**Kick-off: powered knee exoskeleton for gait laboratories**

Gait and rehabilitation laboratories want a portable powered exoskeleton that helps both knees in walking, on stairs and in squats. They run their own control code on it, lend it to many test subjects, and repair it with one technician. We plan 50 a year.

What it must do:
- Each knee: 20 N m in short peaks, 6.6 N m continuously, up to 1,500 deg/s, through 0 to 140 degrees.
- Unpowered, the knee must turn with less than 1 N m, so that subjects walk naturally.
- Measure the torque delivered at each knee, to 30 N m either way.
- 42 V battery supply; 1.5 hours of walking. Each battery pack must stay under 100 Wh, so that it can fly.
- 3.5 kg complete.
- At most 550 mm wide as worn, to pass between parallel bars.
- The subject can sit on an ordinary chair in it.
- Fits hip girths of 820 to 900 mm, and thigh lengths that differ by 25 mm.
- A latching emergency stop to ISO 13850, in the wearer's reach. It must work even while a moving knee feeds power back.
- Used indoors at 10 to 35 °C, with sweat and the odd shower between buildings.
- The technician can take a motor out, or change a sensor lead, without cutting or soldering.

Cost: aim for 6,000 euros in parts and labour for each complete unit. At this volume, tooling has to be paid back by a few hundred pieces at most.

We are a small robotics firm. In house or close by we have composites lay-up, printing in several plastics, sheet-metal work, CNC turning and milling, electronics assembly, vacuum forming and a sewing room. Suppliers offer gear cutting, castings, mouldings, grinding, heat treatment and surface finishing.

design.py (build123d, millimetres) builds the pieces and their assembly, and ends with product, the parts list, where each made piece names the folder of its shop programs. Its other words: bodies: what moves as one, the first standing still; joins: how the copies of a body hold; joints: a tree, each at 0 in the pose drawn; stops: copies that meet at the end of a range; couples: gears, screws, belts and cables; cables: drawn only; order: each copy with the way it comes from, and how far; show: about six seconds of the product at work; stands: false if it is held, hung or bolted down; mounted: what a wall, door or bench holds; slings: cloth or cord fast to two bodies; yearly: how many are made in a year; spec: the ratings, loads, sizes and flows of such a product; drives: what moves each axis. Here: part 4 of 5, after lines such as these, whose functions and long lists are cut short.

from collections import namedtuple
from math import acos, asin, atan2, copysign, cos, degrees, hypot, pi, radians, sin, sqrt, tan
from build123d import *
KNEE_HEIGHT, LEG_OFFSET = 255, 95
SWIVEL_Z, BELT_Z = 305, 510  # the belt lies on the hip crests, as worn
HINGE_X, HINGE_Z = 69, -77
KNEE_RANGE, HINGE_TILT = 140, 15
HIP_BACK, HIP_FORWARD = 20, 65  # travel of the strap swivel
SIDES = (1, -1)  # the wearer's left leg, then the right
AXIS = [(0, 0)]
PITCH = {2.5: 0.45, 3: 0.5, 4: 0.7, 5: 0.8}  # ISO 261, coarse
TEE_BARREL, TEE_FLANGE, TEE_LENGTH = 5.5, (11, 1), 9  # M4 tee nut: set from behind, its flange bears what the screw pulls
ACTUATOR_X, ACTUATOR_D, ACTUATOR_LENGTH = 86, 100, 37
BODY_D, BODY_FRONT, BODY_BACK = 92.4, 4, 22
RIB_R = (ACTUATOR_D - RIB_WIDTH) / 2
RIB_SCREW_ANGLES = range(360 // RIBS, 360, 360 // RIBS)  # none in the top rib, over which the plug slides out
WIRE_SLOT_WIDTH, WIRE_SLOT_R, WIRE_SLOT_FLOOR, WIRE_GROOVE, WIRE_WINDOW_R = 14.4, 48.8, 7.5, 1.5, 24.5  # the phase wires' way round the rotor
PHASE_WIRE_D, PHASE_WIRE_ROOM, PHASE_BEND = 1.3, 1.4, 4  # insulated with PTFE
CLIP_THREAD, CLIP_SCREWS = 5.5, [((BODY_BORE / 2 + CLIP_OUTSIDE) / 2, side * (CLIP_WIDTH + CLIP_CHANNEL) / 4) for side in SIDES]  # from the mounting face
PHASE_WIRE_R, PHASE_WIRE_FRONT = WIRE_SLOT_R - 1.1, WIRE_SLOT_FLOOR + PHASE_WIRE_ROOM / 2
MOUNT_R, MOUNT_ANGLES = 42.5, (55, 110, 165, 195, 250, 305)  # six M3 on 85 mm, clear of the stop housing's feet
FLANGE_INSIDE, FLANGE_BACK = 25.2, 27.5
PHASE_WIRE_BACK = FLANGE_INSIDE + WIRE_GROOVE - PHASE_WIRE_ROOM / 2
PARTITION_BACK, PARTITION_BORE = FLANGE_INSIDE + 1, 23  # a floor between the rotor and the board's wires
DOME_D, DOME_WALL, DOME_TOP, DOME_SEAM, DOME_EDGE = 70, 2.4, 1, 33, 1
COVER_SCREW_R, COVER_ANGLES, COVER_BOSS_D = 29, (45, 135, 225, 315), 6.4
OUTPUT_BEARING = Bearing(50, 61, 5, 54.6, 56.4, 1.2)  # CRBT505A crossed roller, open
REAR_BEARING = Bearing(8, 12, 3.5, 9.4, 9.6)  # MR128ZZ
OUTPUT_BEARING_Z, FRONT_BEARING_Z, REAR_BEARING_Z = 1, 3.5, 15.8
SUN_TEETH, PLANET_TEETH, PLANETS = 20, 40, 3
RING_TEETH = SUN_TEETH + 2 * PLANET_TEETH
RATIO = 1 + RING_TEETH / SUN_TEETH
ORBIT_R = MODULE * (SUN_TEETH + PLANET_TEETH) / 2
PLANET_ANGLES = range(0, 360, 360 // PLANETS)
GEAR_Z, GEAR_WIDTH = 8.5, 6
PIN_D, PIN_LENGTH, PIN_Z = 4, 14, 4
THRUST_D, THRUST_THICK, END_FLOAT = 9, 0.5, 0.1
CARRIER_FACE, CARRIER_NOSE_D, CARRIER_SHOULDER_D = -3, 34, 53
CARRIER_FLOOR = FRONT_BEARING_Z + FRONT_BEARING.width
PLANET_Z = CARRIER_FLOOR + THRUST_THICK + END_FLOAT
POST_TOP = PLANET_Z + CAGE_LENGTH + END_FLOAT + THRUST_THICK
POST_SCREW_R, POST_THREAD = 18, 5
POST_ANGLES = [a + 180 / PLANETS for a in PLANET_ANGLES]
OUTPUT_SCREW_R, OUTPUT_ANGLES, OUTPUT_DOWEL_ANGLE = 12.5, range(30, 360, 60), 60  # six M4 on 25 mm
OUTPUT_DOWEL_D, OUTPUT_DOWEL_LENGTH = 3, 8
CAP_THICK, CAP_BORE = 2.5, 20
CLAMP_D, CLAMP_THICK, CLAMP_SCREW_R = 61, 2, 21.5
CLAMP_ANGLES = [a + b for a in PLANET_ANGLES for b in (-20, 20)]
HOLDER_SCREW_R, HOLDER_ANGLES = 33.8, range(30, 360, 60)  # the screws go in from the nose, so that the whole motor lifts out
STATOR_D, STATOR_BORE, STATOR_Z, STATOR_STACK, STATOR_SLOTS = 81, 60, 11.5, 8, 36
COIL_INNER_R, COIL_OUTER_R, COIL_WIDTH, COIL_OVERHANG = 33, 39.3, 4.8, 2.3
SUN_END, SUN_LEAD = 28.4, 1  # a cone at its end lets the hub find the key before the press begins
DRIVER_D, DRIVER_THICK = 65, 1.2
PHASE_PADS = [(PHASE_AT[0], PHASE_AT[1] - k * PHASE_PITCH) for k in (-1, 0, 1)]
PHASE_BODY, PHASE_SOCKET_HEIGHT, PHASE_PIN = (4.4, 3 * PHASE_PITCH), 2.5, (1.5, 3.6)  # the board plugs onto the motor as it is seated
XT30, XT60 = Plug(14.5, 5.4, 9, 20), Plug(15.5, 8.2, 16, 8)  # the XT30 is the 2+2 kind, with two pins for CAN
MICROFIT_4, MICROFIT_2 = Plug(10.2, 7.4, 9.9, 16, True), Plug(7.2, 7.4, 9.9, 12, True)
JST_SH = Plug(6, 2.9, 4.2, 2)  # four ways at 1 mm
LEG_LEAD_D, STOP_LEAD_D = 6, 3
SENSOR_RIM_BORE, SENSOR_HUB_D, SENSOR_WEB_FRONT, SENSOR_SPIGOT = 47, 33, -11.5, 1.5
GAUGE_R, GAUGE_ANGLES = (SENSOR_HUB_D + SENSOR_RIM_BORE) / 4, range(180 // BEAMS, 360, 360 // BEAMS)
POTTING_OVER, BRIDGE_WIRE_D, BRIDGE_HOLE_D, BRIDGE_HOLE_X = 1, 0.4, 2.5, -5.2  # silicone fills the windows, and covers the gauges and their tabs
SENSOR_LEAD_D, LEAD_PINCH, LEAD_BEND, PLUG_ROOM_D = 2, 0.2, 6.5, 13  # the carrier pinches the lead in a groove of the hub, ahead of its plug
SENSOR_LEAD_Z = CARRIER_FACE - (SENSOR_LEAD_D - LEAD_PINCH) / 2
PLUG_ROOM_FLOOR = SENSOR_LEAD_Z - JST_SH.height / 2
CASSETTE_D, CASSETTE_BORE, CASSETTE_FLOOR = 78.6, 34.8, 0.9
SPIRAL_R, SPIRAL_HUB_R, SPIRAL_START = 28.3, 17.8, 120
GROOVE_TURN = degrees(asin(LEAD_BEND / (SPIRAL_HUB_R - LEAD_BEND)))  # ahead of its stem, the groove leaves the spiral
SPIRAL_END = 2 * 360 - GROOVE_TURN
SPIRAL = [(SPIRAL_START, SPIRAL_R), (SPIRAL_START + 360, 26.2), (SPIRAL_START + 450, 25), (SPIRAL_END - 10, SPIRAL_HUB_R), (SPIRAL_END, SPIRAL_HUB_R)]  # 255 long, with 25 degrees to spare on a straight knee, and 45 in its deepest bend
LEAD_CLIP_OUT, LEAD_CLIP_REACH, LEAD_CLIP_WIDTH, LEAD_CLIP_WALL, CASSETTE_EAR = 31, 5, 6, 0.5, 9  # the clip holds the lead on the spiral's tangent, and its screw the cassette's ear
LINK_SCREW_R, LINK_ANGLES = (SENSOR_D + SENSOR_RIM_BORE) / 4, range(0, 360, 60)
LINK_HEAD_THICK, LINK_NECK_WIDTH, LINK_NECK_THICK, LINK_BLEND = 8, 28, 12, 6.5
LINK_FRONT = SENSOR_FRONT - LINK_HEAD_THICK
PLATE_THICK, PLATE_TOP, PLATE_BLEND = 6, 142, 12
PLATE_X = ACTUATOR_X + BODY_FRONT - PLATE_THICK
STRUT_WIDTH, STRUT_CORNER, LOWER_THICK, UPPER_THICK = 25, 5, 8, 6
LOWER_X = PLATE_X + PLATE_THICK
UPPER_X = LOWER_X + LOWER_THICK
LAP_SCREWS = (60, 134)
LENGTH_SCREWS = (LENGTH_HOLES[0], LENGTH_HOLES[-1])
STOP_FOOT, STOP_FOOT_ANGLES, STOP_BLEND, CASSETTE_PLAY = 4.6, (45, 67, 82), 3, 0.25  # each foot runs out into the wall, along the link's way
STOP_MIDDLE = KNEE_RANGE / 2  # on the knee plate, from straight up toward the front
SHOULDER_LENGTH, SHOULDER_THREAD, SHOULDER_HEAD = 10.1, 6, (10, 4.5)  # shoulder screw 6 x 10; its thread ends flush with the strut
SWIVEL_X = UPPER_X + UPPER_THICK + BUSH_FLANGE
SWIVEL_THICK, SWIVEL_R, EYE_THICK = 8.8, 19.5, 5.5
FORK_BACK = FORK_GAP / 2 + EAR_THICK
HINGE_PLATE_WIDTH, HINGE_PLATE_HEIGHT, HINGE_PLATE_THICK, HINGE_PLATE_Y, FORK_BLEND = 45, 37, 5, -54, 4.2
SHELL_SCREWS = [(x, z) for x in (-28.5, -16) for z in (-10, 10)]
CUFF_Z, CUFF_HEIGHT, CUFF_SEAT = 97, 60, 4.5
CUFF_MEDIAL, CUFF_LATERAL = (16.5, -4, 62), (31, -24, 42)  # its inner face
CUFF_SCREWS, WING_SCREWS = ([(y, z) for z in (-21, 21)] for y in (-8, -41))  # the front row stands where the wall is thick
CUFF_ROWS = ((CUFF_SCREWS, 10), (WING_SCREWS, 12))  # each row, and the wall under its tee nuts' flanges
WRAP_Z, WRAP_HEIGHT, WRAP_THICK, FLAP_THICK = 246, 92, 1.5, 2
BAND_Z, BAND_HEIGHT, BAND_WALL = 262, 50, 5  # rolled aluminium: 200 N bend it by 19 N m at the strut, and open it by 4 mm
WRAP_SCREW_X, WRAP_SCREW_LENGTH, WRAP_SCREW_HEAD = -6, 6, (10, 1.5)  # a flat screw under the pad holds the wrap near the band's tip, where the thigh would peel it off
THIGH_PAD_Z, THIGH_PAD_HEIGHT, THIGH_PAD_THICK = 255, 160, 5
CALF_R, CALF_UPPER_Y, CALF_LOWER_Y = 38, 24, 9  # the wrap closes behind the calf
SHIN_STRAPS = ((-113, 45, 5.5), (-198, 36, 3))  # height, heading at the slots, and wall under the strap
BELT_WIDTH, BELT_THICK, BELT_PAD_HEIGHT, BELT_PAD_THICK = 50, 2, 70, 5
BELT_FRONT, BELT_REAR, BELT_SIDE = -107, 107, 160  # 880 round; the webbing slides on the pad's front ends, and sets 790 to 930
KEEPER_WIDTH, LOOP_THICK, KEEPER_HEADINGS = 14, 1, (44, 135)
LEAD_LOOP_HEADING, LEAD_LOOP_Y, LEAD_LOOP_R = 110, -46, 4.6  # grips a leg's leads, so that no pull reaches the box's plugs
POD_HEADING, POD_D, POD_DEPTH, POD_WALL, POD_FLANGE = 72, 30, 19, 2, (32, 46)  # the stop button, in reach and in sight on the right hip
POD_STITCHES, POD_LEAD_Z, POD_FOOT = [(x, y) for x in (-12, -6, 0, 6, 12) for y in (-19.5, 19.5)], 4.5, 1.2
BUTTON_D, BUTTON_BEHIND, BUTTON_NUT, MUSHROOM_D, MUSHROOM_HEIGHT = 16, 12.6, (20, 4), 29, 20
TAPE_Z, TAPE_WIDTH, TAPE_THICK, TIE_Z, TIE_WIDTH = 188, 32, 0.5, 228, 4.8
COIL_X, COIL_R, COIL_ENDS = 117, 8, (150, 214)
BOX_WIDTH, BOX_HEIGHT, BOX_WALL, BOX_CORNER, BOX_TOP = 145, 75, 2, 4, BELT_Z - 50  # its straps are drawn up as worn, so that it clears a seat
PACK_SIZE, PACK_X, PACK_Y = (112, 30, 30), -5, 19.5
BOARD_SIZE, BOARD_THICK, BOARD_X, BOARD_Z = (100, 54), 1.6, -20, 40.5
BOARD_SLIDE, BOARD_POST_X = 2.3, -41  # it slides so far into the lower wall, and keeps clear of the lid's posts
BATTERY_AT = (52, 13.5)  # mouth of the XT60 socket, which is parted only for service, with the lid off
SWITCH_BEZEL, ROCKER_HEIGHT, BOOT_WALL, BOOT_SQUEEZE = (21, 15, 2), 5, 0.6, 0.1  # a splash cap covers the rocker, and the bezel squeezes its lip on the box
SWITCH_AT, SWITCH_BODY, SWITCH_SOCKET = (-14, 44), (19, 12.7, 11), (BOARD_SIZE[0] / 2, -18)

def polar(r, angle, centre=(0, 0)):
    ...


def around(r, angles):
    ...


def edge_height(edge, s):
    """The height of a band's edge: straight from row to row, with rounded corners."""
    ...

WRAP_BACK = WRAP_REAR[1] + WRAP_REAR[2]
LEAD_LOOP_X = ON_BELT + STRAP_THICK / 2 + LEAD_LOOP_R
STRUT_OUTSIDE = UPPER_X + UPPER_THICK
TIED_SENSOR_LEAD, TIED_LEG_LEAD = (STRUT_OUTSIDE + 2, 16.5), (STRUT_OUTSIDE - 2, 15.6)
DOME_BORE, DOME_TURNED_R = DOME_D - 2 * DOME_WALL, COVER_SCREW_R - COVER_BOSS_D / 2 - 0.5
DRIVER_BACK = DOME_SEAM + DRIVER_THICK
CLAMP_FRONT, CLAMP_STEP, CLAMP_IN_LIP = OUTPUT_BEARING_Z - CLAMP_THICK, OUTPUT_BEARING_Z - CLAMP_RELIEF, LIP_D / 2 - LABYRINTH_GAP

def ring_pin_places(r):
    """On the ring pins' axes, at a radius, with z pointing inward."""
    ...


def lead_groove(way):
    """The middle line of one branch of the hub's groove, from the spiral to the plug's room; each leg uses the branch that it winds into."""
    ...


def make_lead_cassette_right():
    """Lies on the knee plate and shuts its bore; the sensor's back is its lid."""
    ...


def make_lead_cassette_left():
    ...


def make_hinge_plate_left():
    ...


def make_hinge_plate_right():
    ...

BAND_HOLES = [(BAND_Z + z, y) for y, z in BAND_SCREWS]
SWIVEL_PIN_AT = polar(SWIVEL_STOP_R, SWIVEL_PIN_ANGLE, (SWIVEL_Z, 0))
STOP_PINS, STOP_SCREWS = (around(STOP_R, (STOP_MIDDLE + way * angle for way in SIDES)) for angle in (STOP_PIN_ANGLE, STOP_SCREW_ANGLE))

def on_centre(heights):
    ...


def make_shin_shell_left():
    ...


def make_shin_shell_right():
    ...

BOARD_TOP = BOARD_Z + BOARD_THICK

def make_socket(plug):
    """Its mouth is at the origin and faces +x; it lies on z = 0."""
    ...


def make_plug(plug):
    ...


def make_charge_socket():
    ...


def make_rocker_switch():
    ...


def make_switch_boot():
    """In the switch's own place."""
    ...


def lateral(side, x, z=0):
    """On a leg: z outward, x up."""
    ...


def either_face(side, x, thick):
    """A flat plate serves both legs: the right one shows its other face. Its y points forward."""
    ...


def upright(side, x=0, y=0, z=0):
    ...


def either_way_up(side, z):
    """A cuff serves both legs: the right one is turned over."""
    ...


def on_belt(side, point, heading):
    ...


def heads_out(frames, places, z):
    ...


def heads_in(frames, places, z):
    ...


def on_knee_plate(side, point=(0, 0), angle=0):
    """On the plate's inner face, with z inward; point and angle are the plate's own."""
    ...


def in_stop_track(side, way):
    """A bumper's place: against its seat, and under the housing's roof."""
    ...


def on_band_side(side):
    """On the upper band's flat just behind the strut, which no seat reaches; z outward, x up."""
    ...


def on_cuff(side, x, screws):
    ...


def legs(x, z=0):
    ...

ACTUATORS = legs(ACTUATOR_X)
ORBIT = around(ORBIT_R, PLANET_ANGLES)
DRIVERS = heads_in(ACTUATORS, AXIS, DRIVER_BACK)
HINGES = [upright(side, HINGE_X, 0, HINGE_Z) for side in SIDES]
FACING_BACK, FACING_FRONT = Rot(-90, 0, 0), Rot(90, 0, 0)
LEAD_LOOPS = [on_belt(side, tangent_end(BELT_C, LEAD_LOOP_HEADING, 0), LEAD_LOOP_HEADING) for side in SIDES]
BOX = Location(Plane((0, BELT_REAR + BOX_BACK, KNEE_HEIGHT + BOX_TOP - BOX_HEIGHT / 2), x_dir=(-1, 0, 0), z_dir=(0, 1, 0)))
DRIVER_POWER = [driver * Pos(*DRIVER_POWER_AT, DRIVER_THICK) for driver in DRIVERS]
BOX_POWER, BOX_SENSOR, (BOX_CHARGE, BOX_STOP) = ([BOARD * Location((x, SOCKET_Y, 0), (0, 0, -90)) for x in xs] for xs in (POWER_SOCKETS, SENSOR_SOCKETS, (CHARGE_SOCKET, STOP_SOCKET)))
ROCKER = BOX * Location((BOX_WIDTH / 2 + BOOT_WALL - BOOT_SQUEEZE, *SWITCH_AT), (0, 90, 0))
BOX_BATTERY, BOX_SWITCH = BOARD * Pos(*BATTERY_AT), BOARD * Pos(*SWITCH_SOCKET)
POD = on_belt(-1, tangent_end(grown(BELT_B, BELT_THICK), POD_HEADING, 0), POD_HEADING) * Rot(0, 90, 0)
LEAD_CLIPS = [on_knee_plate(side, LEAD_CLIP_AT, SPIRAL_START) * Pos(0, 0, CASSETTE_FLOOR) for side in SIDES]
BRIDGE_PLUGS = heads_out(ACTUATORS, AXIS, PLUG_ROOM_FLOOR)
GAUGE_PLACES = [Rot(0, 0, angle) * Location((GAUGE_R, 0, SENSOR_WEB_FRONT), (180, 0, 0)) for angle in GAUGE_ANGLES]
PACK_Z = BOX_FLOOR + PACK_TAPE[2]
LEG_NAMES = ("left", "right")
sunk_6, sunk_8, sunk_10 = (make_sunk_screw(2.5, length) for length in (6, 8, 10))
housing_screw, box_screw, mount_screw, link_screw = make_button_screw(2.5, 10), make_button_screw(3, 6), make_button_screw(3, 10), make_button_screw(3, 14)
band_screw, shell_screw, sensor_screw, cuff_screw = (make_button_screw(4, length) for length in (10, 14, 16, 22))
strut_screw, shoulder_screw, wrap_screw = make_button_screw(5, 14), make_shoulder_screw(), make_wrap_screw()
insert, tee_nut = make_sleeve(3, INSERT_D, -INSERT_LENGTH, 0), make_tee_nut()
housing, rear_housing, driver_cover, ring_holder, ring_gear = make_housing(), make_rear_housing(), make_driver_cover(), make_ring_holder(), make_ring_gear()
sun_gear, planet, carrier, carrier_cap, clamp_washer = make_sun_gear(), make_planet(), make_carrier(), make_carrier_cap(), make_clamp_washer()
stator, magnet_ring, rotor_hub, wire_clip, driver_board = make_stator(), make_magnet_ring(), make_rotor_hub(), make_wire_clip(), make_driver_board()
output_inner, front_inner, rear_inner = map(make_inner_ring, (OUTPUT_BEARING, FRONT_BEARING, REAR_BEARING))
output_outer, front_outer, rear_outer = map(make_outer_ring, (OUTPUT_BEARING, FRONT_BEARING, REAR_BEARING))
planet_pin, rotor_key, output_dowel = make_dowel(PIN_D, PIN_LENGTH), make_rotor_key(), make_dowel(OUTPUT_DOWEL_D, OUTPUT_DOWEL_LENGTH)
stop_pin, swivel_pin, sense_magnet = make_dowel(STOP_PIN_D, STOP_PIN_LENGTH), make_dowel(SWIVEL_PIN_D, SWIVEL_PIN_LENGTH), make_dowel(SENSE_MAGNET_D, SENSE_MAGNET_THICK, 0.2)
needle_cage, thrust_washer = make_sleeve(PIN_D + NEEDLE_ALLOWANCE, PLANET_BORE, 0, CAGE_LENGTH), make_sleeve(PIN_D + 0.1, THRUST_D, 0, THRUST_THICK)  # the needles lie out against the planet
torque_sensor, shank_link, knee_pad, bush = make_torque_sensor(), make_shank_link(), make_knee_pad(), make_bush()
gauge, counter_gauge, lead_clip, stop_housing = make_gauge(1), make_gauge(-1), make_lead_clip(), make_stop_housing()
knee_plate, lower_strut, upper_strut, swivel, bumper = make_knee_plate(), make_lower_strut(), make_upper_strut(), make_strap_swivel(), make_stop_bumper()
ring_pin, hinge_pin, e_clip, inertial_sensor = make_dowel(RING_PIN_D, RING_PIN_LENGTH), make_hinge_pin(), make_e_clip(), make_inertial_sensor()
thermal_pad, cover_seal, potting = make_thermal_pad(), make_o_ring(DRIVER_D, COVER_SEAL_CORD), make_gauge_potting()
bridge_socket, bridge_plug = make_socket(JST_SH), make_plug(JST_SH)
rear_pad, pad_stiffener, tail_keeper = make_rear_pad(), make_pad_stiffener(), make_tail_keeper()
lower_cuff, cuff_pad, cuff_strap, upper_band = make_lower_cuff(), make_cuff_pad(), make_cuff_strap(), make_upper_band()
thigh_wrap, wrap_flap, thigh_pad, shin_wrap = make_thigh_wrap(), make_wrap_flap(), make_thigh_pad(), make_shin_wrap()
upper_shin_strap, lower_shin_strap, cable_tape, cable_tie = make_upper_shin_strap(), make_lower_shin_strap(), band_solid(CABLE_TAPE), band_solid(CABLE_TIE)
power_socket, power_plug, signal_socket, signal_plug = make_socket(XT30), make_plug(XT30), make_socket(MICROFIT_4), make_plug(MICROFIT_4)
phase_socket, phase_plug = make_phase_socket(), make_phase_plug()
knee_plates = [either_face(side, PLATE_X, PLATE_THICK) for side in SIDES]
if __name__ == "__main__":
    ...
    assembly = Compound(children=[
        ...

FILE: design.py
        ROCKER * make_rocker_switch(),  # Power switch-1
        ROCKER * make_switch_boot(),  # Switch boot-1
        BOX_CHARGE * make_charge_socket(),  # Charge socket-1
        BOX_SWITCH * make_socket(MICROFIT_2),  # Switch socket-1
        BOX_SWITCH * make_plug(MICROFIT_2),  # Switch plug-1
        *[place * power_socket for place in DRIVER_POWER + BOX_POWER],  # Power socket
        *[place * power_plug for place in DRIVER_POWER + BOX_POWER],  # Power plug
        *[place * signal_socket for place in (*BOX_SENSOR, BOX_STOP)],  # Signal socket
        *[place * signal_plug for place in (*BOX_SENSOR, BOX_STOP)],  # Signal plug

        *[actuator * housing for actuator in ACTUATORS],  # Housing
        *[actuator * rear_housing for actuator in ACTUATORS],  # Rear housing
        *[actuator * driver_cover for actuator in ACTUATORS],  # Driver cover
        *[place * cover_seal for place in heads_out(ACTUATORS, AXIS, DOME_SEAM + DRIVER_THICK / 2)],  # Cover seal
        *[driver * driver_board for driver in DRIVERS],  # Driver board
        *[place * phase_socket for place in heads_out(DRIVERS, AXIS, DRIVER_THICK)],  # Phase socket
        *[actuator * phase_plug for actuator in ACTUATORS],  # Phase plug
        *[place * thermal_pad for place in heads_out(ACTUATORS, AXIS, DRIVER_BACK)],  # Thermal pad
        *[actuator * ring_holder for actuator in ACTUATORS],  # Ring holder
        *[actuator * ring_gear for actuator in ACTUATORS],  # Ring gear
        *[actuator * place * ring_pin for actuator in ACTUATORS for place in ring_pin_places(STATOR_BORE / 2 - 0.1)],  # Ring pin
        *[actuator * stator for actuator in ACTUATORS],  # Stator
        *[actuator * Rot(90, 0, 0) * wire_clip for actuator in ACTUATORS],  # Wire clip
        *[place * sunk_8 for place in heads_in(ACTUATORS, CLIP_SCREWS, BODY_FRONT)],  # Wire clip screw
        *[actuator * magnet_ring for actuator in ACTUATORS],  # Magnet ring
        *[actuator * rotor_hub for actuator in ACTUATORS],  # Rotor hub
        *[actuator * sun_gear for actuator in ACTUATORS],  # Sun gear
        *[actuator * rotor_key for actuator in ACTUATORS],  # Rotor key
        *[place * sense_magnet for place in heads_out(ACTUATORS, AXIS, SUN_END)],  # Encoder magnet
        *[actuator * carrier for actuator in ACTUATORS],  # Carrier
        *[actuator * carrier_cap for actuator in ACTUATORS],  # Carrier cap
        *[actuator * clamp_washer for actuator in ACTUATORS],  # Clamp washer
        *[actuator * Location((*polar(ORBIT_R, a), PLANET_Z), (0, 0, 180 / PLANET_TEETH + a * (1 + SUN_TEETH / PLANET_TEETH))) * planet for actuator in ACTUATORS for a in PLANET_ANGLES],  # Planet
        *[place * needle_cage for place in heads_out(ACTUATORS, ORBIT, PLANET_Z)],  # Needle cage
        *[place * planet_pin for place in heads_out(ACTUATORS, ORBIT, PIN_Z)],  # Planet pin
        *[place * thrust_washer for place in heads_out(ACTUATORS, ORBIT, CARRIER_FLOOR)],  # Front thrust washer
        *[place * thrust_washer for place in heads_out(ACTUATORS, ORBIT, POST_TOP - THRUST_THICK)],  # Rear thrust washer
        *[place * output_inner for place in heads_out(ACTUATORS, AXIS, OUTPUT_BEARING_Z)],  # Output bearing inner ring
        *[place * output_outer for place in heads_out(ACTUATORS, AXIS, OUTPUT_BEARING_Z)],  # Output bearing outer ring
        *[place * front_inner for place in heads_out(ACTUATORS, AXIS, FRONT_BEARING_Z)],  # Front bearing inner ring
        *[place * front_outer for place in heads_out(ACTUATORS, AXIS, FRONT_BEARING_Z)],  # Front bearing outer ring
        *[place * rear_inner for place in heads_out(ACTUATORS, AXIS, REAR_BEARING_Z)],  # Rear bearing inner ring
        *[place * rear_outer for place in heads_out(ACTUATORS, AXIS, REAR_BEARING_Z)],  # Rear bearing outer ring
        *[place * sunk_6 for place in heads_out(ACTUATORS, around(POST_SCREW_R, POST_ANGLES), POST_TOP + CAP_THICK)],  # Cap screw
        *[place * sunk_6 for place in heads_in(ACTUATORS, around(CLAMP_SCREW_R, CLAMP_ANGLES), CLAMP_FRONT)],  # Clamp screw
        *[place * sunk_8 for place in heads_in(ACTUATORS, around(HOLDER_SCREW_R, HOLDER_ANGLES), 0)],  # Holder screw
        *[place * housing_screw for place in heads_out(ACTUATORS, around(RIB_R, RIB_SCREW_ANGLES), FLANGE_BACK)],  # Housing screw
        *[place * sunk_10 for place in heads_out(ACTUATORS, around(COVER_SCREW_R, COVER_ANGLES), ACTUATOR_LENGTH)],  # Cover screw
        *[place * mount_screw for place in heads_in(legs(PLATE_X), around(MOUNT_R, MOUNT_ANGLES), 0)],  # Mount screw

        *[actuator * torque_sensor for actuator in ACTUATORS],  # Torque sensor
        *[actuator * place * gauge for actuator in ACTUATORS for place in GAUGE_PLACES[::2]],  # Strain gauge
        *[actuator * place * counter_gauge for actuator in ACTUATORS for place in GAUGE_PLACES[1::2]],  # Counter gauge
        *[actuator * potting for actuator in ACTUATORS],  # Gauge potting
        *[place * bridge_socket for place in BRIDGE_PLUGS],  # Bridge socket
        *[place * bridge_plug for place in BRIDGE_PLUGS],  # Bridge plug
        *[place * output_dowel for place in heads_out(ACTUATORS, [polar(OUTPUT_SCREW_R, OUTPUT_DOWEL_ANGLE)], CARRIER_FACE - OUTPUT_DOWEL_LENGTH / 2)],  # Output dowel
        *[place * sensor_screw for place in heads_in(ACTUATORS, around(OUTPUT_SCREW_R, OUTPUT_ANGLES), SENSOR_WEB_FRONT)],  # Sensor screw
        *[actuator * shank_link for actuator in ACTUATORS],  # Shank link
        *[place * link_screw for place in heads_in(ACTUATORS, around(LINK_SCREW_R, LINK_ANGLES), LINK_FRONT)],  # Link screw
        *[place * knee_pad for place in heads_in(ACTUATORS, AXIS, LINK_FRONT)],  # Knee pad
        *[hinge * facing * Pos(0, 0, LINK_NECK_WIDTH / 2) * bush for hinge in HINGES for facing in (FACING_BACK, FACING_FRONT)],  # Hinge bush
        HINGES[0] * make_hinge_plate_left(),  # Hinge plate left-1
        HINGES[1] * make_hinge_plate_right(),  # Hinge plate right-1
        *[hinge * FACING_BACK * Pos(0, 0, FORK_BACK) * hinge_pin for hinge in HINGES],  # Hinge pin
        *[hinge * FACING_FRONT * Location((0, 0, FORK_BACK + 0.1), (0, 0, -90)) * e_clip for hinge in HINGES],  # E-clip
        upright(1) * make_shin_shell_left(),  # Shin shell left-1
        upright(-1) * make_shin_shell_right(),  # Shin shell right-1
        *[upright(side, HINGE_X + x, HINGE_PLATE_Y + TEE_LENGTH, HINGE_Z + z) * FACING_FRONT * tee_nut for side in SIDES for x, z in SHELL_SCREWS],  # Shell insert
        *[upright(side, HINGE_X + x, HINGE_PLATE_Y - HINGE_PLATE_THICK, HINGE_Z + z) * FACING_FRONT * shell_screw for side in SIDES for x, z in SHELL_SCREWS],  # Shell screw
        *[upright(side) * shin_wrap for side in SIDES],  # Shin wrap
        *[upright(side, z=SHIN_STRAPS[0][0]) * upper_shin_strap for side in SIDES],  # Upper shin strap
        *[upright(side, z=SHIN_STRAPS[1][0]) * lower_shin_strap for side in SIDES],  # Lower shin strap
        *[upright(side, 0, CALF_LOWER_Y + CALF_R, SHIN_STRAPS[1][0] - 28) * FACING_BACK * inertial_sensor for side in SIDES],  # Shank inertial sensor

        *[place * knee_plate for place in knee_plates],  # Knee plate
        on_knee_plate(1) * make_lead_cassette_left(),  # Lead cassette left-1

        on_knee_plate(-1) * make_lead_cassette_right(),  # Lead cassette right-1
        *[on_knee_plate(side, angle=STOP_MIDDLE) * stop_housing for side in SIDES],  # Stop housing
        *[on_knee_plate(side, place) * Pos(0, 0, -PLATE_THICK) * stop_pin for side in SIDES for place in STOP_PINS],  # Stop pin
        *[on_knee_plate(side, place) * Pos(0, 0, STOP_FOOT) * band_screw for side in SIDES for place in STOP_SCREWS],  # Stop screw
        *[in_stop_track(side, way) * bumper for side in SIDES for way in SIDES],  # Stop bumper
        *[place * lead_clip for place in LEAD_CLIPS],  # Lead clip
        *[place * box_screw for place in heads_out(LEAD_CLIPS, [(LEAD_CLIP_REACH, 0)], 2 * LEAD_CLIP_WALL)],  # Clip screw
        *[place * lower_strut for place in legs(LOWER_X)],  # Lower strut
        *[either_face(side, UPPER_X, UPPER_THICK) * upper_strut for side in SIDES],  # Upper strut
        *[place * strut_screw for place in heads_in(legs(PLATE_X), on_centre(LAP_SCREWS), 0)],  # Lap screw
        *[place * strut_screw for place in heads_out(legs(STRUT_OUTSIDE), on_centre(LENGTH_SCREWS), 0)],  # Length screw
        *[lateral(side, UPPER_X) * Pos(SWIVEL_PIN_AT[0], side * SWIVEL_PIN_AT[1]) * swivel_pin for side in SIDES],  # Swivel stop pin
        *[place * swivel for place in legs(SWIVEL_X, SWIVEL_Z)],  # Strap swivel
        *[place * bush for place in heads_in(legs(SWIVEL_X, SWIVEL_Z), AXIS, 0)],  # Swivel bush
        *[place * shoulder_screw for place in legs(STRUT_OUTSIDE + SHOULDER_LENGTH, SWIVEL_Z)],  # Shoulder screw
        *[either_way_up(side, CUFF_Z) * lower_cuff for side in SIDES],  # Lower cuff
        *[either_way_up(side, CUFF_Z) * cuff_pad for side in SIDES],  # Cuff pad
        *[either_way_up(side, CUFF_Z) * cuff_strap for side in SIDES],  # Cuff strap
        *[either_way_up(side, CUFF_Z) * pad_stiffener for side in SIDES],  # Pad stiffener
        *[either_way_up(side, CUFF_Z) * rear_pad for side in SIDES],  # Rear pad
        *[place * tee_nut for side in SIDES for screws, wall in CUFF_ROWS for place in on_cuff(side, PLATE_X - wall, screws)],  # Cuff insert
        *[place * cuff_screw for side in SIDES for place in on_cuff(side, UPPER_X, CUFF_SCREWS)],  # Cuff screw
        *[place * sensor_screw for side in SIDES for place in on_cuff(side, LOWER_X, WING_SCREWS)],  # Wing screw
        *[either_way_up(side, BAND_Z) * upper_band for side in SIDES],  # Upper band
        *[place * band_screw for place in heads_out(legs(STRUT_OUTSIDE), BAND_HOLES, 0)],  # Band screw
        *[either_way_up(side, WRAP_Z) * thigh_wrap for side in SIDES],  # Thigh wrap
        *[upright(side, WRAP_SCREW_X, WRAP_BACK - WRAP_THICK, BAND_Z) * FACING_FRONT * wrap_screw for side in SIDES],  # Wrap screw
        *[either_way_up(side, WRAP_Z) * wrap_flap for side in SIDES],  # Wrap flap
        *[either_way_up(side, THIGH_PAD_Z) * thigh_pad for side in SIDES],  # Thigh pad
        *[on_band_side(side) * inertial_sensor for side in SIDES],  # Thigh inertial sensor
        *[either_way_up(side, TAPE_Z) * cable_tape for side in SIDES],  # Cable tape
        *[either_way_up(side, TIE_Z) * cable_tie for side in SIDES],  # Cable tie
    ])


# ================================================================ the product
def of(leg, name, count=1, first=0):
    """The copies of a piece on one leg: 0 is the left, 1 the right."""
    return [f"{name}-{first + leg * count + k + 1}" for k in range(count)]


def every(name, count):
    return of(0, name, count)


def made(name, material, finish, **more):
    return {name: {"folder": name.lower().replace(" ", "_"), "material": material, "finish": finish, **more}}


def bought(names, catalogue, **more):
    return {name: {"bought": catalogue, **more} for name in names.split(", ")}


def at(frame, x=0, y=0, z=0):
    return [round(v, 2) for v in (frame * Pos(x, y, z)).position]


def lead(d, finish, *points):
    """A cable through (body, frame, point, direction); point and direction are given in that frame."""
    return {"d": d, "finish": finish, "through": [[body, at(frame, *point), [round(b - a, 2) for a, b in zip(at(frame), at(frame, *way))]] for body, frame, point, way in points]}


def leg_bodies(leg):
    side = LEG_NAMES[leg]
    names = lambda *pieces: [copy for piece in pieces for copy in (of(leg, *piece) if isinstance(piece, tuple) else of(leg, piece))]
    return {
        f"{side} thigh": names("Housing", "Rear housing", "Driver cover", "Cover seal", "Thermal pad", "Driver board", "Ring holder", "Ring gear", ("Ring pin", 3), "Stator", "Output bearing outer ring", "Rear bearing outer ring",
                               "Wire clip", ("Wire clip screw", 2), ("Holder screw", 6), ("Housing screw", 7), ("Cover screw", 4), ("Mount screw", 6), "Power socket", "Power plug", "Phase socket", "Phase plug",
                               "Knee plate", "Stop housing", ("Stop pin", 2), ("Stop screw", 2), ("Stop bumper", 2), "Lead clip", "Clip screw", "Lower strut", "Upper strut", ("Lap screw", 2), ("Length screw", 2), "Swivel stop pin", "Shoulder screw",
                               "Lower cuff", "Cuff pad", "Cuff strap", "Pad stiffener", "Rear pad", ("Cuff insert", 4), ("Cuff screw", 2), ("Wing screw", 2), "Upper band", ("Band screw", 4),
                               "Thigh wrap", "Wrap screw", "Wrap flap", "Thigh pad", "Thigh inertial sensor", "Cable tape", "Cable tie") + [f"Lead cassette {side}-1"],
        f"{side} shank link": names("Carrier", "Carrier cap", "Clamp washer", ("Planet pin", 3), ("Front thrust washer", 3), ("Rear thrust washer", 3), "Output bearing inner ring",
                                    "Front bearing outer ring", ("Cap screw", 3), ("Clamp screw", 6), "Torque sensor", ("Strain gauge", 2), ("Counter gauge", 2), "Gauge potting", "Bridge socket", "Bridge plug",
                                    "Output dowel", ("Sensor screw", 6), "Shank link", ("Link screw", 6), "Knee pad", ("Hinge bush", 2)),
        f"{side} shin": [f"Hinge plate {side}-1", f"Shin shell {side}-1", *names("Hinge pin", "E-clip", ("Shell insert", 4), ("Shell screw", 4), "Shin wrap", "Upper shin strap", "Lower shin strap", "Shank inertial sensor")],
        f"{side} rotor": names("Sun gear", "Rotor hub", "Magnet ring", "Rotor key", "Encoder magnet", "Front bearing inner ring", "Rear bearing inner ring"),
        **{f"{side} planet {k + 1}": list(pair) for k, pair in enumerate(zip(of(leg, "Planet", PLANETS), of(leg, "Needle cage", PLANETS)))},
    }


def leg_joins(leg):
    n, side = leg + 1, LEG_NAMES[leg]
    shell = f"Shin shell {side}-1"
    pairs = [("Ring gear", "Ring holder", "glue"), ("Stator", "Ring holder", "glue"), ("Rear bearing outer ring", "Ring holder", "press"), ("Front bearing outer ring", "Carrier", "press"),
             ("Phase plug", "Rear housing", "glue"),  # a dab of silicone, which peels for service
             ("Front bearing inner ring", "Sun gear", "press"), ("Rear bearing inner ring", "Sun gear", "press"),  # finger-tight on j5 journals, drawn size on size
             ("Rotor hub", "Sun gear", "press"), ("Magnet ring", "Rotor hub", "glue"), ("Encoder magnet", "Rotor hub", "glue"),
             ("Thermal pad", "Driver board", "glue"),  # it clings by its own tack, and the cover squeezes it
             ("Gauge potting", "Torque sensor", "glue"), ("Bridge socket", "Torque sensor", "glue"),
             ("Bridge plug", "Bridge socket", "press"),  # held by its sprung contacts, and pulled by hand
             ("Output dowel", "Carrier", "press"), ("Knee pad", "Shank link", "glue"), ("E-clip", "Hinge pin", "snap"), ("Swivel stop pin", "Upper strut", "press"),
             ("Swivel bush", "Strap swivel", "press"),  # the polymer bushes come oversize for an H7 seat, and are drawn as fitted
             ("Power socket", "Driver board", "solder"), ("Phase socket", "Driver board", "solder"),
             ("Cuff pad", "Lower cuff", "glue"), ("Cuff strap", "Cuff pad", "sew"), ("Pad stiffener", "Cuff strap", "sew"), ("Rear pad", "Pad stiffener", "sew"), ("Thigh wrap", "Upper band", "glue"), ("Thigh pad", "Thigh wrap", "sew"),
             ("Wrap flap", "Thigh wrap", "sew"),  # sewn on one side of the wrap's opening; it closes on hook and loop tape on the other
             ("Upper shin strap", "Shin wrap", "sew"), ("Lower shin strap", "Shin wrap", "sew"),
             ("Thigh inertial sensor", "Upper band", "glue"), ("Shank inertial sensor", "Shin wrap", "glue"),  # self-adhesive hook and loop pads; the sensors pull off to charge
             ("Cable tape", "Lower strut", "glue"), ("Cable tie", "Upper strut", "tie"),
             ("Side strap", "Strap swivel", "tie")]  # no knot: the strap's eye is sewn shut round the swivel's bar, and can't slip
    several = [("Planet pin", 3, f"Carrier-{n}", "press"), ("Ring pin", 3, f"Ring holder-{n}", "press"), ("Strain gauge", 2, f"Torque sensor-{n}", "glue"), ("Counter gauge", 2, f"Torque sensor-{n}", "glue"),
               ("Hinge bush", 2, f"Shank link-{n}", "press"), ("Stop pin", 2, f"Knee plate-{n}", "press"), ("Stop bumper", 2, f"Stop housing-{n}", "glue"),
               ("Cuff insert", 4, f"Lower cuff-{n}", "press"), ("Shell insert", 4, shell, "press"),  # tee nuts, set with heat; their prongs keep them from turning
               ("Side strap", 1, "Belt webbing-1", "sew"),  # folded over the belt on hook and loop tape, which sets the leg's height by 35 each way and lets the leg come off
               ("Lead loop", 1, "Belt webbing-1", "sew"),  # its tail closes on hook and loop tape
               ("Belt keeper", 2, "Belt webbing-1", "sew"), ("Tail keeper", 1, "Belt pad-1", "sew"), ("Ring loop", 1, "Belt webbing-1", "sew")]
    return [*([f"{a}-{n}", f"{b}-{n}", how] for a, b, how in pairs), *([copy, host, how] for name, count, host, how in several for copy in of(leg, name, count)),
            *([ring, f"Ring loop-{n}", "linked"] for ring in of(leg, "D-ring", 2)),
            [f"Hinge pin-{n}", f"Hinge plate {side}-1", "press"], [f"Shin wrap-{n}", shell, "glue"], [f"Elastic strap {side}-1", f"Wrap flap-{n}", "sew"],
            [f"Elastic strap {side}-1", of(leg, "D-ring", 2)[1], "tie"]]  # drawn tight through the ring and closed on hook and loop tape


def leg_joints(leg):
    side, actuator, across = LEG_NAMES[leg], ACTUATORS[leg], [1, 0, 0]
    hinge = lambda name, on, moves, place, axis, **more: {"name": f"{side} {name}", "type": "hinge", "on": on, "moves": f"{side} {moves}", "at": place, "axis": axis, **more}
    return [
        hinge("hip swivel", "belt", "thigh", at(lateral(SIDES[leg], SWIVEL_X + SWIVEL_THICK / 2, SWIVEL_Z)), [-1, 0, 0], range=[-HIP_BACK, HIP_FORWARD], holds_by="load"),  # the thigh moves it; past its stops, and sideways, the side strap bends
        hinge("knee", f"{side} thigh", "shank link", at(actuator, z=OUTPUT_BEARING_Z + OUTPUT_BEARING.width / 2), across, range=[0, KNEE_RANGE]),  # in the deepest bend the soft straps and wraps press each other aside, as calf and thigh do
        hinge("shank hinge", f"{side} shank link", "shin", at(HINGES[leg]), [0, -SIDES[leg], 0], range=[-HINGE_TILT, HINGE_TILT], holds_by="posed"),  # free: worn, the shin holds it upright; let go, it falls to its stop
        hinge("rotor", f"{side} thigh", "rotor", at(actuator, z=REAR_BEARING_Z + REAR_BEARING.width / 2), across),
        *(hinge(f"planet {k + 1}", f"{side} shank link", f"planet {k + 1}", at(actuator, *place, GEAR_Z + GEAR_WIDTH / 2), across) for k, place in enumerate(ORBIT)),
    ]


def leg_couples(leg):
    side, planets = LEG_NAMES[leg], of(leg, "Planet", PLANETS)
    return [{"follows": f"{side} rotor", "drive": f"{side} knee", "ratio": RATIO, "between": [f"Sun gear-{leg + 1}", planets[0]], "planet": True},
            *({"follows": f"{side} planet {k + 1}", "drive": f"{side} knee", "ratio": -RING_TEETH / PLANET_TEETH, "between": [copy, f"Ring gear-{leg + 1}"], "planet": True} for k, copy in enumerate(planets))]


def leg_stops(leg):
    side, n = LEG_NAMES[leg], leg + 1
    return [*({"joint": f"{side} hip swivel", "at": end, "between": [f"Swivel stop pin-{n}", f"Strap swivel-{n}"]} for end in (-HIP_BACK, HIP_FORWARD)),
            *({"joint": f"{side} shank hinge", "at": end, "between": [f"Hinge plate {side}-1", f"Shank link-{n}"]} for end in (-HINGE_TILT, HINGE_TILT))]


UP, DOWN, FRONT, BACK = [0, 0, 1], [0, 0, -1], [0, -1, 0], [0, 1, 0]


def leg_loads(leg):
    """Peak torque on a straight knee, and what shin and thigh then put on the shell, the cuff and the band; as it bends the knee, shin and thigh press the other way."""
    side, frame = LEG_NAMES[leg], upright(SIDES[leg])
    return [{"joint": f"{side} knee", "newton_metres": 20}, *({"on": f"Shin shell {side}-1", "newtons": 135, "way": way} for way in (BACK, FRONT)),
            *({"on": f"Lower cuff-{leg + 1}", "newtons": 340, "way": way, "at": at(frame, SIDES[leg] * CUFF_MEDIAL[0], CUFF_MEDIAL[1] - CUFF_MEDIAL[2], CUFF_Z)} for way in (FRONT, BACK)),
            *({"on": f"Upper band-{leg + 1}", "newtons": 200, "way": way, "at": at(frame, 0, WRAP_BACK, BAND_Z)} for way in (BACK, FRONT))]


def step(copies, way=None, travel=30):
    if isinstance(way, str):
        return {"put": copies, "in_place": way}
    return {"put": copies, "from": way, "travel": travel} if way else {"put": copies}


def leg_order(leg):
    """One leg module, built aside from its sub-assemblies. Gears and labyrinth are greased, the housings' joint gets flange sealant, and every screw in metal threadlocker."""
    side, out, inward = LEG_NAMES[leg], [SIDES[leg], 0, 0], [-SIDES[leg], 0, 0]
    put = lambda name, way=None, count=1, travel=30: step(of(leg, name, count), way, travel)
    bearing = lambda name, way: step(of(leg, f"{name} bearing inner ring") + of(leg, f"{name} bearing outer ring"), way)
    group = lambda name, *steps: {"group": f"{side} {name}", "steps": list(steps)}
    fit = lambda name, way=None, travel=45: step([f"@{side} {name}"], way, travel)
    bushes = of(leg, "Hinge bush", 2)
    radial = [[round(v, 4) for v in -Plane(ACTUATORS[leg] * place).z_dir] for place in ring_pin_places(0)]
    return [
        group("gear set", put("Carrier"), bearing("Front", out), put("Planet pin", out, 3), put("Front thrust washer", out, 3), put("Needle cage", out, 3), put("Planet", out, 3),
              put("Rear thrust washer", out, 3), put("Carrier cap", out), put("Cap screw", out, 3)),
        group("rotor", put("Magnet ring"), put("Rotor hub", out)),
        group("motor", put("Ring holder"), bearing("Rear", inward), *(step([pin], way, 12) for pin, way in zip(of(leg, "Ring pin", 3), radial)), put("Ring gear", inward),
              put("Sun gear", inward), put("Rotor key", UP, travel=45), put("Stator", out),
              fit("rotor", out), put("Encoder magnet", out)),  # the sun's free nose stands on the press's anvil, so that no bearing carries the force
        group("driver", put("Driver board"), step(of(leg, "Power socket") + of(leg, "Phase socket"), inward)),
        group("actuator", put("Housing"), bearing("Output", out), fit("gear set", out), put("Clamp washer", inward), put("Clamp screw", inward, 6),
              fit("motor", out), put("Holder screw", inward, 6),  # the front bearing's inner ring stands on a sleeve, so that no ball carries the force
              put("Wire clip", out), put("Wire clip screw", inward, 2), put("Rear housing", out), put("Housing screw", out, 7), put("Phase plug", out),
              fit("driver", out), put("Cover seal", out), put("Thermal pad", out), put("Driver cover", out), put("Cover screw", out, 4)),
        group("sensor", put("Torque sensor"), put("Strain gauge", inward, 2), put("Counter gauge", inward, 2), put("Bridge socket", out), put("Gauge potting", "poured"),
              {"put": of(leg, "Bridge plug"), "path": [[0, 0, 3.2], [SIDES[leg] * 20, 0, 0]]}),
        group("stops", put("Stop housing"), put("Stop bumper", out, 2)),
        group("link", put("Shank link"), step(bushes[:1], BACK, 40), step(bushes[1:], FRONT, 40)),
        group("lower cuff", put("Lower cuff"), put("Cuff insert", inward, 4, 15), put("Cuff pad", UP, travel=90), put("Cuff strap", "threaded"), put("Pad stiffener", UP, travel=90), put("Rear pad", UP, travel=90)),
        group("upper cuff", put("Upper band"), put("Thigh wrap", UP, travel=100), put("Wrap screw", FRONT), put("Thigh pad", UP, travel=160), put("Wrap flap", UP, travel=150), put("Thigh inertial sensor", BACK)),
        group("shell", step([f"Shin shell {side}-1"]), put("Shell insert", BACK, 4, 45), put("Shin wrap", BACK, travel=60), put("Upper shin strap", "threaded"), put("Lower shin strap", "threaded"), put("Shank inertial sensor", BACK)),
        group("swivel", put("Strap swivel"), put("Swivel bush", inward)),
        group("leg", put("Knee plate"), put("Stop pin", inward, 2), put("Lower strut", out), put("Lap screw", inward, 2), fit("actuator", out), put("Mount screw", inward, 6, 40),
              step([f"Lead cassette {side}-1"], inward), put("Output dowel", inward), fit("sensor", inward), put("Sensor screw", inward, 6), put("Lead clip", inward), put("Clip screw", inward),
              fit("stops", inward), put("Stop screw", inward, 2), fit("link", inward), put("Link screw", inward, 6), put("Knee pad", inward),
              put("Upper strut", out, travel=45), put("Length screw", out, 2, 45), put("Swivel stop pin", out), fit("swivel", out), put("Shoulder screw", out),
              step([f"Hinge plate {side}-1"], DOWN, 50), put("Hinge pin", BACK, travel=85), step(of(leg, "E-clip"), UP, 15), fit("shell", inward, 80), put("Shell screw", FRONT, 4),
              fit("lower cuff", inward, 60), put("Cuff screw", out, 2, 50), put("Wing screw", out, 2, 50), fit("upper cuff", inward, 60), put("Band screw", out, 4, 40)),
    ]


ON_CONTROL_BOARD = ["Microcontroller-1", "Radio module-1", "Battery socket-1", "Charge socket-1", *of(1, "Power socket", 2), *every("Signal socket", 3), "Switch socket-1"]


def belt_order():
    outward = [round(v, 4) for v in Plane(POD).z_dir]
    return [
        {"group": "board", "steps": [step(["Control board-1"]), step(ON_CONTROL_BOARD, BACK)]},
        {"group": "stop button", "steps": [step(["Stop pod-1"]), step(["Stop switch-1"], outward), step(["Switch nut-1"], [-v for v in outward])]},
        {"group": "rocker", "steps": [step(["Power switch-1"]), step(["Switch boot-1"], [-1, 0, 0])]},
        {"group": "box", "steps": [step(["Control box-1"]), step(every("Box insert", 9), BACK), step(every("Pack tape", 2), BACK, 65), step(every("Battery pack", 2), BACK, 65),
                                   step(["@rocker"], [-1, 0, 0]), {"put": ["@board"], "path": [[0, 0, BOARD_SLIDE], [0, 30, 0]]}, step(every("Board screw", 5), BACK), step(["Socket seal-1"], "poured"),
                                   {"put": ["Switch plug-1"], "path": [[-8, 0, 0], [0, 30, 0]]}, {"put": ["Battery plug-1"], "path": [[-13, 0, 0], [0, 30, 0]]},
                                   step(["Lid gasket-1"], BACK), step(["Box lid-1"], BACK), step(every("Lid screw", 4), BACK)]},
        step(["Belt pad-1"]), step(["Buckle body-1", "Buckle prong-1"], FRONT), step(["Belt webbing-1"], "threaded"), step(every("Belt keeper", 4) + every("Tail keeper", 2), "threaded"), step(["@stop button"], outward),
        step(every("D-ring", 4), FRONT), step(every("Ring loop", 2), "threaded"), step(["@box"], BACK), step(every("Box strap", 4), "threaded"),
        step(["@left leg"], DOWN, 60), step(["@right leg"], DOWN, 60), step(every("Side strap", 2), "threaded"), step(["Elastic strap left-1", "Elastic strap right-1"], "threaded"),
        step([*of(1, "Power plug", 2), *every("Signal plug", 3)], DOWN), step(every("Power plug", 2), UP), step(every("Lead loop", 2), "threaded"),
        step(every("Cable tape", 2), "wound"), step(every("Cable tie", 2), "tied"),
    ]


def at_plug(body, frame, kind, sense, aside=0):
    return (body, frame, (kind.grip, aside, kind.height / 2), (sense, 0, 0))


def to_lead_loop(leg, frame, kind, drop, in_loop):
    """Out of the box's underside, round the back of the hip, and through the belt's loop."""
    side, (x, y, z) = SIDES[leg], at(frame, kind.grip, 0, kind.height / 2)
    free = [((x, y, z - 4), (0, 0, -1)), ((x + side * (25 + drop), y + drop / 2, z - 28 - drop), (side, 0, 0)), ((side * (112 + drop), 138 + drop, z + 26), (side * 0.5, -0.5, 1))]
    looped = [("belt", LEAD_LOOPS[leg], (LEAD_LOOP_X + in_loop[0], LEAD_LOOP_Y + in_loop[1], side * along), (0, 0, side)) for along in (-KEEPER_WIDTH / 2, KEEPER_WIDTH / 2)]
    return [at_plug("belt", frame, kind, 1), *(("belt", Location(), *way) for way in free), *looped]


def leg_cables(leg):
    side = SIDES[leg]
    thigh, link = f"{LEG_NAMES[leg]} thigh", f"{LEG_NAMES[leg]} shank link"
    way = lambda body, x, y, z, dx, dy, dz: (body, Location(), (side * (LEG_OFFSET + x), y, KNEE_HEIGHT + z), (side * dx, dy, dz))

    def to_tie(x, y):
        """Down the hip, in a slack bow behind the swivel, and into the tie."""
        return [way("belt", x - 12, 3 + y, 420, 0.3, 0, -1), way("belt", x + 8, 12 + y, 326, 0, 0.1, -1), way(thigh, x + 8, 22 + y, 280, 0, 0, -1), way(thigh, x, y, TIE_Z + 4, 0, 0, -1), way(thigh, x, y, TIE_Z - 4, 0, 0, -1)]

    def wound(angle):
        """On the spiral in the cassette."""
        (up, ahead), (rise, forward) = (polar(edge_height(SPIRAL, a), a) for a in (angle, angle + 1))
        x = clip_x + (sensor_x - clip_x) * (angle - SPIRAL_START) / (SPIRAL_END - SPIRAL_START)
        return way(thigh if angle < SPIRAL_START + 360 else link, x, -ahead, up, 0, 2 * (ahead - forward), 2 * (rise - up))

    clip_x, sensor_x = PLATE_X - CASSETTE_FLOOR - LEAD_CLIP_WALL - SENSOR_LEAD_D / 2, ACTUATOR_X + SENSOR_LEAD_Z
    plug_x = ACTUATOR_X + DOME_SEAM - XT30.height / 2
    # The bow is 225 long from tie to plug, which stand 200 apart on the longest strut.
    bow = [way(thigh, 140, 68, 142, 0.1, 0, -1), way(thigh, plug_x + 3, 6, 76, -0.3, -0.6, -1), at_plug(thigh, DRIVER_POWER[leg], XT30, -1)]
    coil = []
    for turn in range(3):
        y, (low, high) = 3.9 - 2.6 * turn, COIL_ENDS
        coil += [way(thigh, COIL_X - COIL_R, y, TAPE_Z, 0, 0, -1), way(thigh, COIL_X - COIL_R, y, low + turn, 0, 0, -1), way(thigh, COIL_X, y, low + turn - COIL_R, 1, 0, 0), way(thigh, COIL_X + COIL_R, y, low + turn, 0, 0, 1),
                 way(thigh, COIL_X + COIL_R, y - 1.3, high - 3 * turn, 0, 0, 1), way(thigh, COIL_X, y - 2, high - 3 * turn + COIL_R, -1, 0, 0), way(thigh, COIL_X - COIL_R, y - 2.6, high - 3 * turn, 0, 0, -1)]
    # The loop above the knee lets the strut lengthen; from the clip on, the lead is shut in.
    slack = [way(thigh, COIL_X - COIL_R, -4, TAPE_Z - TAPE_WIDTH / 2, 0, 0, -1), way(thigh, 108, -24, 118, 0, -0.5, -1), way(thigh, 121, -46, 80, 0.1, -0.4, -1), way(thigh, 104, -56, 60, -1, -0.1, -0.4),
             way(thigh, clip_x, -51, 33, 0, 0.5, -1), *((thigh, LEAD_CLIPS[leg], (0, side * along, LEAD_CLIP_WALL + SENSOR_LEAD_D / 2), (0, -side, 0)) for along in (LEAD_CLIP_WIDTH / 2, -LEAD_CLIP_WIDTH / 2))]
    spiral = [wound(angle) for angle in range(SPIRAL_START, round(SPIRAL_END) - 15, 30)]
    bend = lead_groove(side)[:-1]
    groove = [(link, ACTUATORS[leg], (*bend[k], SENSOR_LEAD_Z), (*polar(1, side * (90 - GROOVE_TURN + (90 + GROOVE_TURN) * k / 12)), 0)) for k in range(0, 13, 4)]
    cables = [lead(LEG_LEAD_D, "black rubber", *to_lead_loop(leg, BOX_POWER[leg], XT30, 7, (0, -1.5)), *to_tie(*TIED_LEG_LEAD), *bow),
              lead(SENSOR_LEAD_D, "black rubber", *to_lead_loop(leg, BOX_SENSOR[leg], MICROFIT_4, 0, (1.9, 2.6)), *to_tie(*TIED_SENSOR_LEAD), *coil, *slack, *spiral, *groove, at_plug(link, BRIDGE_PLUGS[leg], JST_SH, -1))]
    for k, spoke in enumerate(GAUGE_ANGLES):  # a twisted pair from the socket to each gauge, between the heads of the sensor's screws
        y, over, gap = BRIDGE_WIRE_D * (1.5 - k) * 1.1, SENSOR_WEB_FRONT - BRIDGE_WIRE_D, round(spoke / 60) * 60
        leaving = degrees(atan2(polar(OUTPUT_SCREW_R / 2, gap)[1] - y, polar(OUTPUT_SCREW_R / 2, gap)[0] - BRIDGE_HOLE_X))
        cables.append(lead(BRIDGE_WIRE_D, "copper", *((link, ACTUATORS[leg], point, heading) for point, heading in (
            ((-JST_SH.socket, y, SENSOR_LEAD_Z), (-1, 0, 0)), ((BRIDGE_HOLE_X - 0.3, y, PLUG_ROOM_FLOOR), (0, 0, -1)), ((BRIDGE_HOLE_X, y, SENSOR_WEB_FRONT), (0, 0, -1)),
            ((*polar(2, leaving, (BRIDGE_HOLE_X, y)), SENSOR_WEB_FRONT - 2), (*polar(1, leaving), 0)), ((*polar(OUTPUT_SCREW_R, gap), over), (*polar(1, gap), 0)),
            ((*polar(GAUGE_R, spoke), over), (*polar(1, gap + 4 * (spoke - gap)), 0))))))
    for k, ((pad_x, pad_y), colour) in enumerate(zip(PHASE_PADS, ("red", "yellow", "blue"))):
        y, over_floor = (PHASE_WIRE_D + 0.05) * (k - 1), PARTITION_BACK + PHASE_WIRE_ROOM / 2
        cables.append(lead(PHASE_WIRE_D, f"{colour} plastic", *((thigh, ACTUATORS[leg], point, heading) for point, heading in (
            ((COIL_OUTER_R, y, PHASE_WIRE_FRONT + 1), (1, 0, -0.3)), ((PHASE_WIRE_R - PHASE_BEND, y, PHASE_WIRE_FRONT), (1, 0, 0)), ((PHASE_WIRE_R, y, PHASE_WIRE_FRONT + PHASE_BEND), (0, 0, 1)),
            ((PHASE_WIRE_R, y, PHASE_WIRE_BACK - PHASE_BEND), (0, 0, 1)), ((PHASE_WIRE_R - PHASE_BEND, y, PHASE_WIRE_BACK), (-1, 0, 0)), ((DOME_BORE / 2 - 2, y, PHASE_WIRE_BACK), (-1, 0, 0)),
            ((WIRE_WINDOW_R + 1, y, over_floor), (-1, 0, 0)), ((pad_x + PHASE_BODY[0] / 2, -pad_y, over_floor + 1), (-1, 0, 0))))))
    return cables


def box_cables():
    end, middle = PACK_X + PACK_SIZE[0] / 2, PACK_Z + PACK_SIZE[2] / 2
    plug_x, plug_z = BOARD_X + BATTERY_AT[0] + XT60.grip, BOARD_TOP + XT60.height / 2
    inside = lambda d, finish, *points: lead(d, finish, *(("belt", BOX, point, heading) for point, heading in points))
    terminal_x = BOX_WIDTH / 2 + BOOT_WALL - BOOT_SQUEEZE - SWITCH_BODY[2] - 6
    return [
        inside(3, "black plastic", ((end, PACK_Y + 1, middle), (1, 0, 0)), ((end + 13, PACK_Y + 1, middle + 12), (0, 0, 1)), ((end, BATTERY_AT[1] + 3.6, plug_z), (-1, 0, 0)), ((plug_x, BATTERY_AT[1] + 3.6, plug_z), (-1, 0, 0))),
        inside(3, "red plastic", ((end, -PACK_Y + 8, middle + 4), (1, 0, 0)), ((end + 14, 1, middle + 14), (0, 1, 0.9)), ((end, BATTERY_AT[1] - 3.6, plug_z), (-1, 0, 0)), ((plug_x, BATTERY_AT[1] - 3.6, plug_z), (-1, 0, 0))),
        inside(3, "orange plastic", ((end, PACK_Y - 6, middle - 8), (1, 0, 0)), ((end + 13, 0, middle - 8), (0, -1, 0)), ((end, -PACK_Y + 6, middle - 8), (-1, 0, 0))),
        *(lead(1.4, f"{colour} plastic", ("belt", BOX, (terminal_x, SWITCH_AT[0], SWITCH_AT[1] + 3.5 * way), (-1, 0, 0)), ("belt", BOX_SWITCH, (MICROFIT_2.grip, 0, MICROFIT_2.height / 2 + 1.5 * way), (-1, 0, 0)))
          for way, colour in zip(SIDES, ("orange", "yellow"))),
        lead(STOP_LEAD_D, "black rubber", *to_lead_loop(1, BOX_STOP, MICROFIT_4, -5, (-1, 2.9)), ("belt", on_belt(-1, (BELT_SIDE, 0), 90), (12, -52, 0), (0, 0, -1)),
             *(("belt", POD, (0, y, POD_LEAD_Z), (0, 1, 0)) for y in (-BELT_WIDTH / 2 - 3, -POD_D / 2)), ("belt", POD, (0, -BUTTON_D / 2 + 2, POD_DEPTH - BUTTON_BEHIND - 1), (0, 1, 0.3))),
    ]


def stride(hip_left, knee_left, hip_right, knee_right, seconds):
    return {"move": {"left hip swivel": hip_left, "left knee": knee_left, "right hip swivel": hip_right, "right knee": knee_right}, "seconds": seconds}


AL_6061, AL_7075, GEAR_STEEL = "aluminium 6061-T6", "aluminium 7075-T6", "case-hardening steel 16MnCr5"
RED, BLACK, GREY, WEBBING, CLOTH = "#d9233c anodised aluminium", "#1b1c1e anodised aluminium", "#555a58 plastic", "#1b1c1e fabric", "#33303a fabric"
MOTOR = "frameless outer-rotor brushless motor 8108, 36 slots and 42 poles, 42 V, 1.1 N m rated, 3.3 N m peak at 14 A, 1500 rpm"
LEGS = range(len(SIDES))

product = {
    "name": "Portable powered knee exoskeleton",
    "yearly": 50,
    "pieces": {
        **made("Housing", AL_6061, "aluminium"), **made("Rear housing", AL_6061, RED), **made("Driver cover", AL_6061, RED), **made("Ring holder", AL_7075, "aluminium"),
        **made("Ring gear", "alloy steel 42CrMo4", "blackened steel"), **made("Sun gear", GEAR_STEEL, "steel"), **made("Planet", GEAR_STEEL, "steel"),
        **made("Carrier", AL_7075, "aluminium"), **made("Carrier cap", AL_7075, "aluminium"), **made("Clamp washer", AL_7075, "aluminium"), **made("Rotor hub", AL_7075, "aluminium"),
        **made("Thermal pad", "silicone", "#9fb4c8 plastic"),  # ceramic-filled gap pad
        **made("Wire clip", AL_6061, "aluminium"), **made("Driver board", "FR4", "green plastic"), **made("Control board", "FR4", "green plastic"),
        **made("Torque sensor", AL_7075, "#c8a552 anodised aluminium"), **made("Shank link", AL_7075, "aluminium"), **made("Hinge plate left", AL_7075, "aluminium"), **made("Hinge plate right", AL_7075, "aluminium"),
        **made("Hinge pin", "stainless steel 420", "stainless steel"), **made("Knee plate", AL_7075, "aluminium"), **made("Lower strut", AL_7075, "aluminium"), **made("Upper strut", AL_7075, "aluminium"),
        **made("Strap swivel", AL_7075, "aluminium"), **made("Stop housing", AL_7075, BLACK), **made("Stop bumper", "TPU", "black rubber"), **made("Knee pad", "foam", "#2a2b2a fabric"),
        **made("Lower cuff", "PETG", GREY), **made("Upper band", AL_6061, BLACK), **made("Shin shell left", "PETG", GREY), **made("Shin shell right", "PETG", GREY),
        **made("Control box", "PETG", "white plastic"), **made("Box lid", "PC", "clear"), **made("Stop pod", "PETG", "black plastic"),
        **made("Lid gasket", "foam", "#d8d8d4 rubber"),  # closed-cell and self-adhesive
        **made("Lead cassette left", "ASA", "black plastic"), **made("Lead cassette right", "ASA", "black plastic"), **made("Pad stiffener", "PP", "black plastic", flexible=True),
        **made("Cuff pad", "foam", "#3a2f38 fabric"), **made("Rear pad", "foam", "#3a2f38 fabric"), **made("Thigh pad", "foam", WEBBING), **made("Belt pad", "foam", WEBBING), **made("Shin wrap", "foam", CLOTH),  # faced with fabric
        **made("Thigh wrap", "fabric", "#2b2627 fabric"), **made("Wrap flap", "fabric", "#5c4c4c fabric"),

        **{name: piece for strap in ("Cuff strap", "Upper shin strap", "Lower shin strap", "Belt webbing", "Belt keeper", "Tail keeper", "Ring loop", "Lead loop", "Side strap", "Box strap", "Elastic strap left", "Elastic strap right")
           for name, piece in made(strap, "fabric", WEBBING).items()},  # polyester webbing and woven elastic, with their hook and loop tape sewn on
        **bought("Stator", MOTOR, finish="copper", material="electrical steel M270-35A", grams=122), **bought("Magnet ring", MOTOR, finish="blackened steel", material="steel", grams=49),
        **bought("Output bearing inner ring, Output bearing outer ring", "crossed roller bearing CRBT505A 50 x 61 x 5", finish="steel", material="bearing steel 100Cr6", grams=16),
        **bought("Front bearing inner ring, Front bearing outer ring", "BEARING 684"),
        **bought("Rear bearing inner ring, Rear bearing outer ring", "ball bearing MR128ZZ 8 x 12 x 3.5", finish="steel", material="bearing steel 100Cr6", grams=0.5),
        **bought("Needle cage", "needle roller cage K4x7x7", finish="steel", material="bearing steel 100Cr6", grams=0.7),
        **bought("Front thrust washer, Rear thrust washer", "hardened shim washer DIN 988 4 x 9 x 0.5", finish="steel", material="spring steel", grams=0.2),
        **bought("Planet pin", "hardened and ground dowel pin ISO 8734 4x14", finish="steel", material="bearing steel 100Cr6", grams=1.4),
        **bought("Swivel stop pin", "ISO2338 4x16"), **bought("Stop pin", "ISO2338 4x10"), **bought("Output dowel", "ISO2338 3x8"), **bought("Ring pin", "ISO2338 2x6"),
        **bought("Rotor key", "parallel key DIN 6885 A 2 x 2 x 8", finish="steel", material="steel C45", grams=0.24),
        **bought("Encoder magnet", "diametrically magnetised NdFeB encoder magnet 6 x 2.5, N35H", finish="chrome", material="steel", grams=0.5), **bought("E-clip", "DIN6799 5"),
        **{name: piece for gauge, angle in (("Strain gauge", "+45"), ("Counter gauge", "-45"))
           for name, piece in bought(gauge, f"foil shear strain gauge, {angle} degree grid, 350 ohm, a quarter of the bridge", finish="orange plastic", material="polyimide", grams=0.01).items()},
        **bought("Hinge bush, Swivel bush", "flanged polymer plain bush GFM-0608-10", finish="dark grey plastic", material="PA6", grams=0.4),  # a filled bearing polymer
        **bought("Shoulder screw", "precision shoulder screw 6 x 10, thread M5 x 6", finish="steel", material="alloy steel 42CrMo4", grams=5.5,
                 threads=[{"male": True, "d": 5, "pitch": PITCH[5], "from": [0, 0, -SHOULDER_LENGTH], "to": [0, 0, -SHOULDER_LENGTH - SHOULDER_THREAD]}]),
        **bought("Wrap screw", "flat binding screw M4 x 6, head 10 x 1.5", finish="stainless steel", material="stainless steel 304", grams=1.3,
                 threads=[{"male": True, "d": 4, "pitch": PITCH[4], "from": [0, 0, 0], "to": [0, 0, -WRAP_SCREW_LENGTH]}]),
        **bought("Cap screw, Clamp screw", "ISO10642 M2.5x6"), **bought("Holder screw, Wire clip screw", "ISO10642 M2.5x8"), **bought("Cover screw", "ISO10642 M2.5x10"), **bought("Housing screw", "ISO7380 M2.5x10"),
        **bought("Board screw, Lid screw, Clip screw", "ISO7380 M3x6"), **bought("Mount screw", "ISO7380 M3x10"), **bought("Link screw", "ISO7380 M3x14"),
        **bought("Shell screw", "ISO7380 M4x14", finish="stainless steel"), **bought("Wing screw", "ISO7380 M4x16", finish="stainless steel"),
        **bought("Band screw, Stop screw", "ISO7380 M4x10"), **bought("Sensor screw", "ISO7380 M4x16"), **bought("Cuff screw", "ISO7380 M4x22"),
        **bought("Lap screw, Length screw", "ISO7380 M5x14"), **bought("Cover seal", "ORING 65x1.5"), **bought("Box insert", "INSERT M3x4"),
        **bought("Cuff insert, Shell insert", "tee nut M4 x 9, flange 11", finish="stainless steel", material="stainless steel 304", grams=1.3,
                 threads=[{"male": False, "d": 4, "pitch": PITCH[4], "from": [0, 0, TEE_LENGTH - TEE_FLANGE[1]], "to": [0, 0, -TEE_FLANGE[1]]}]),
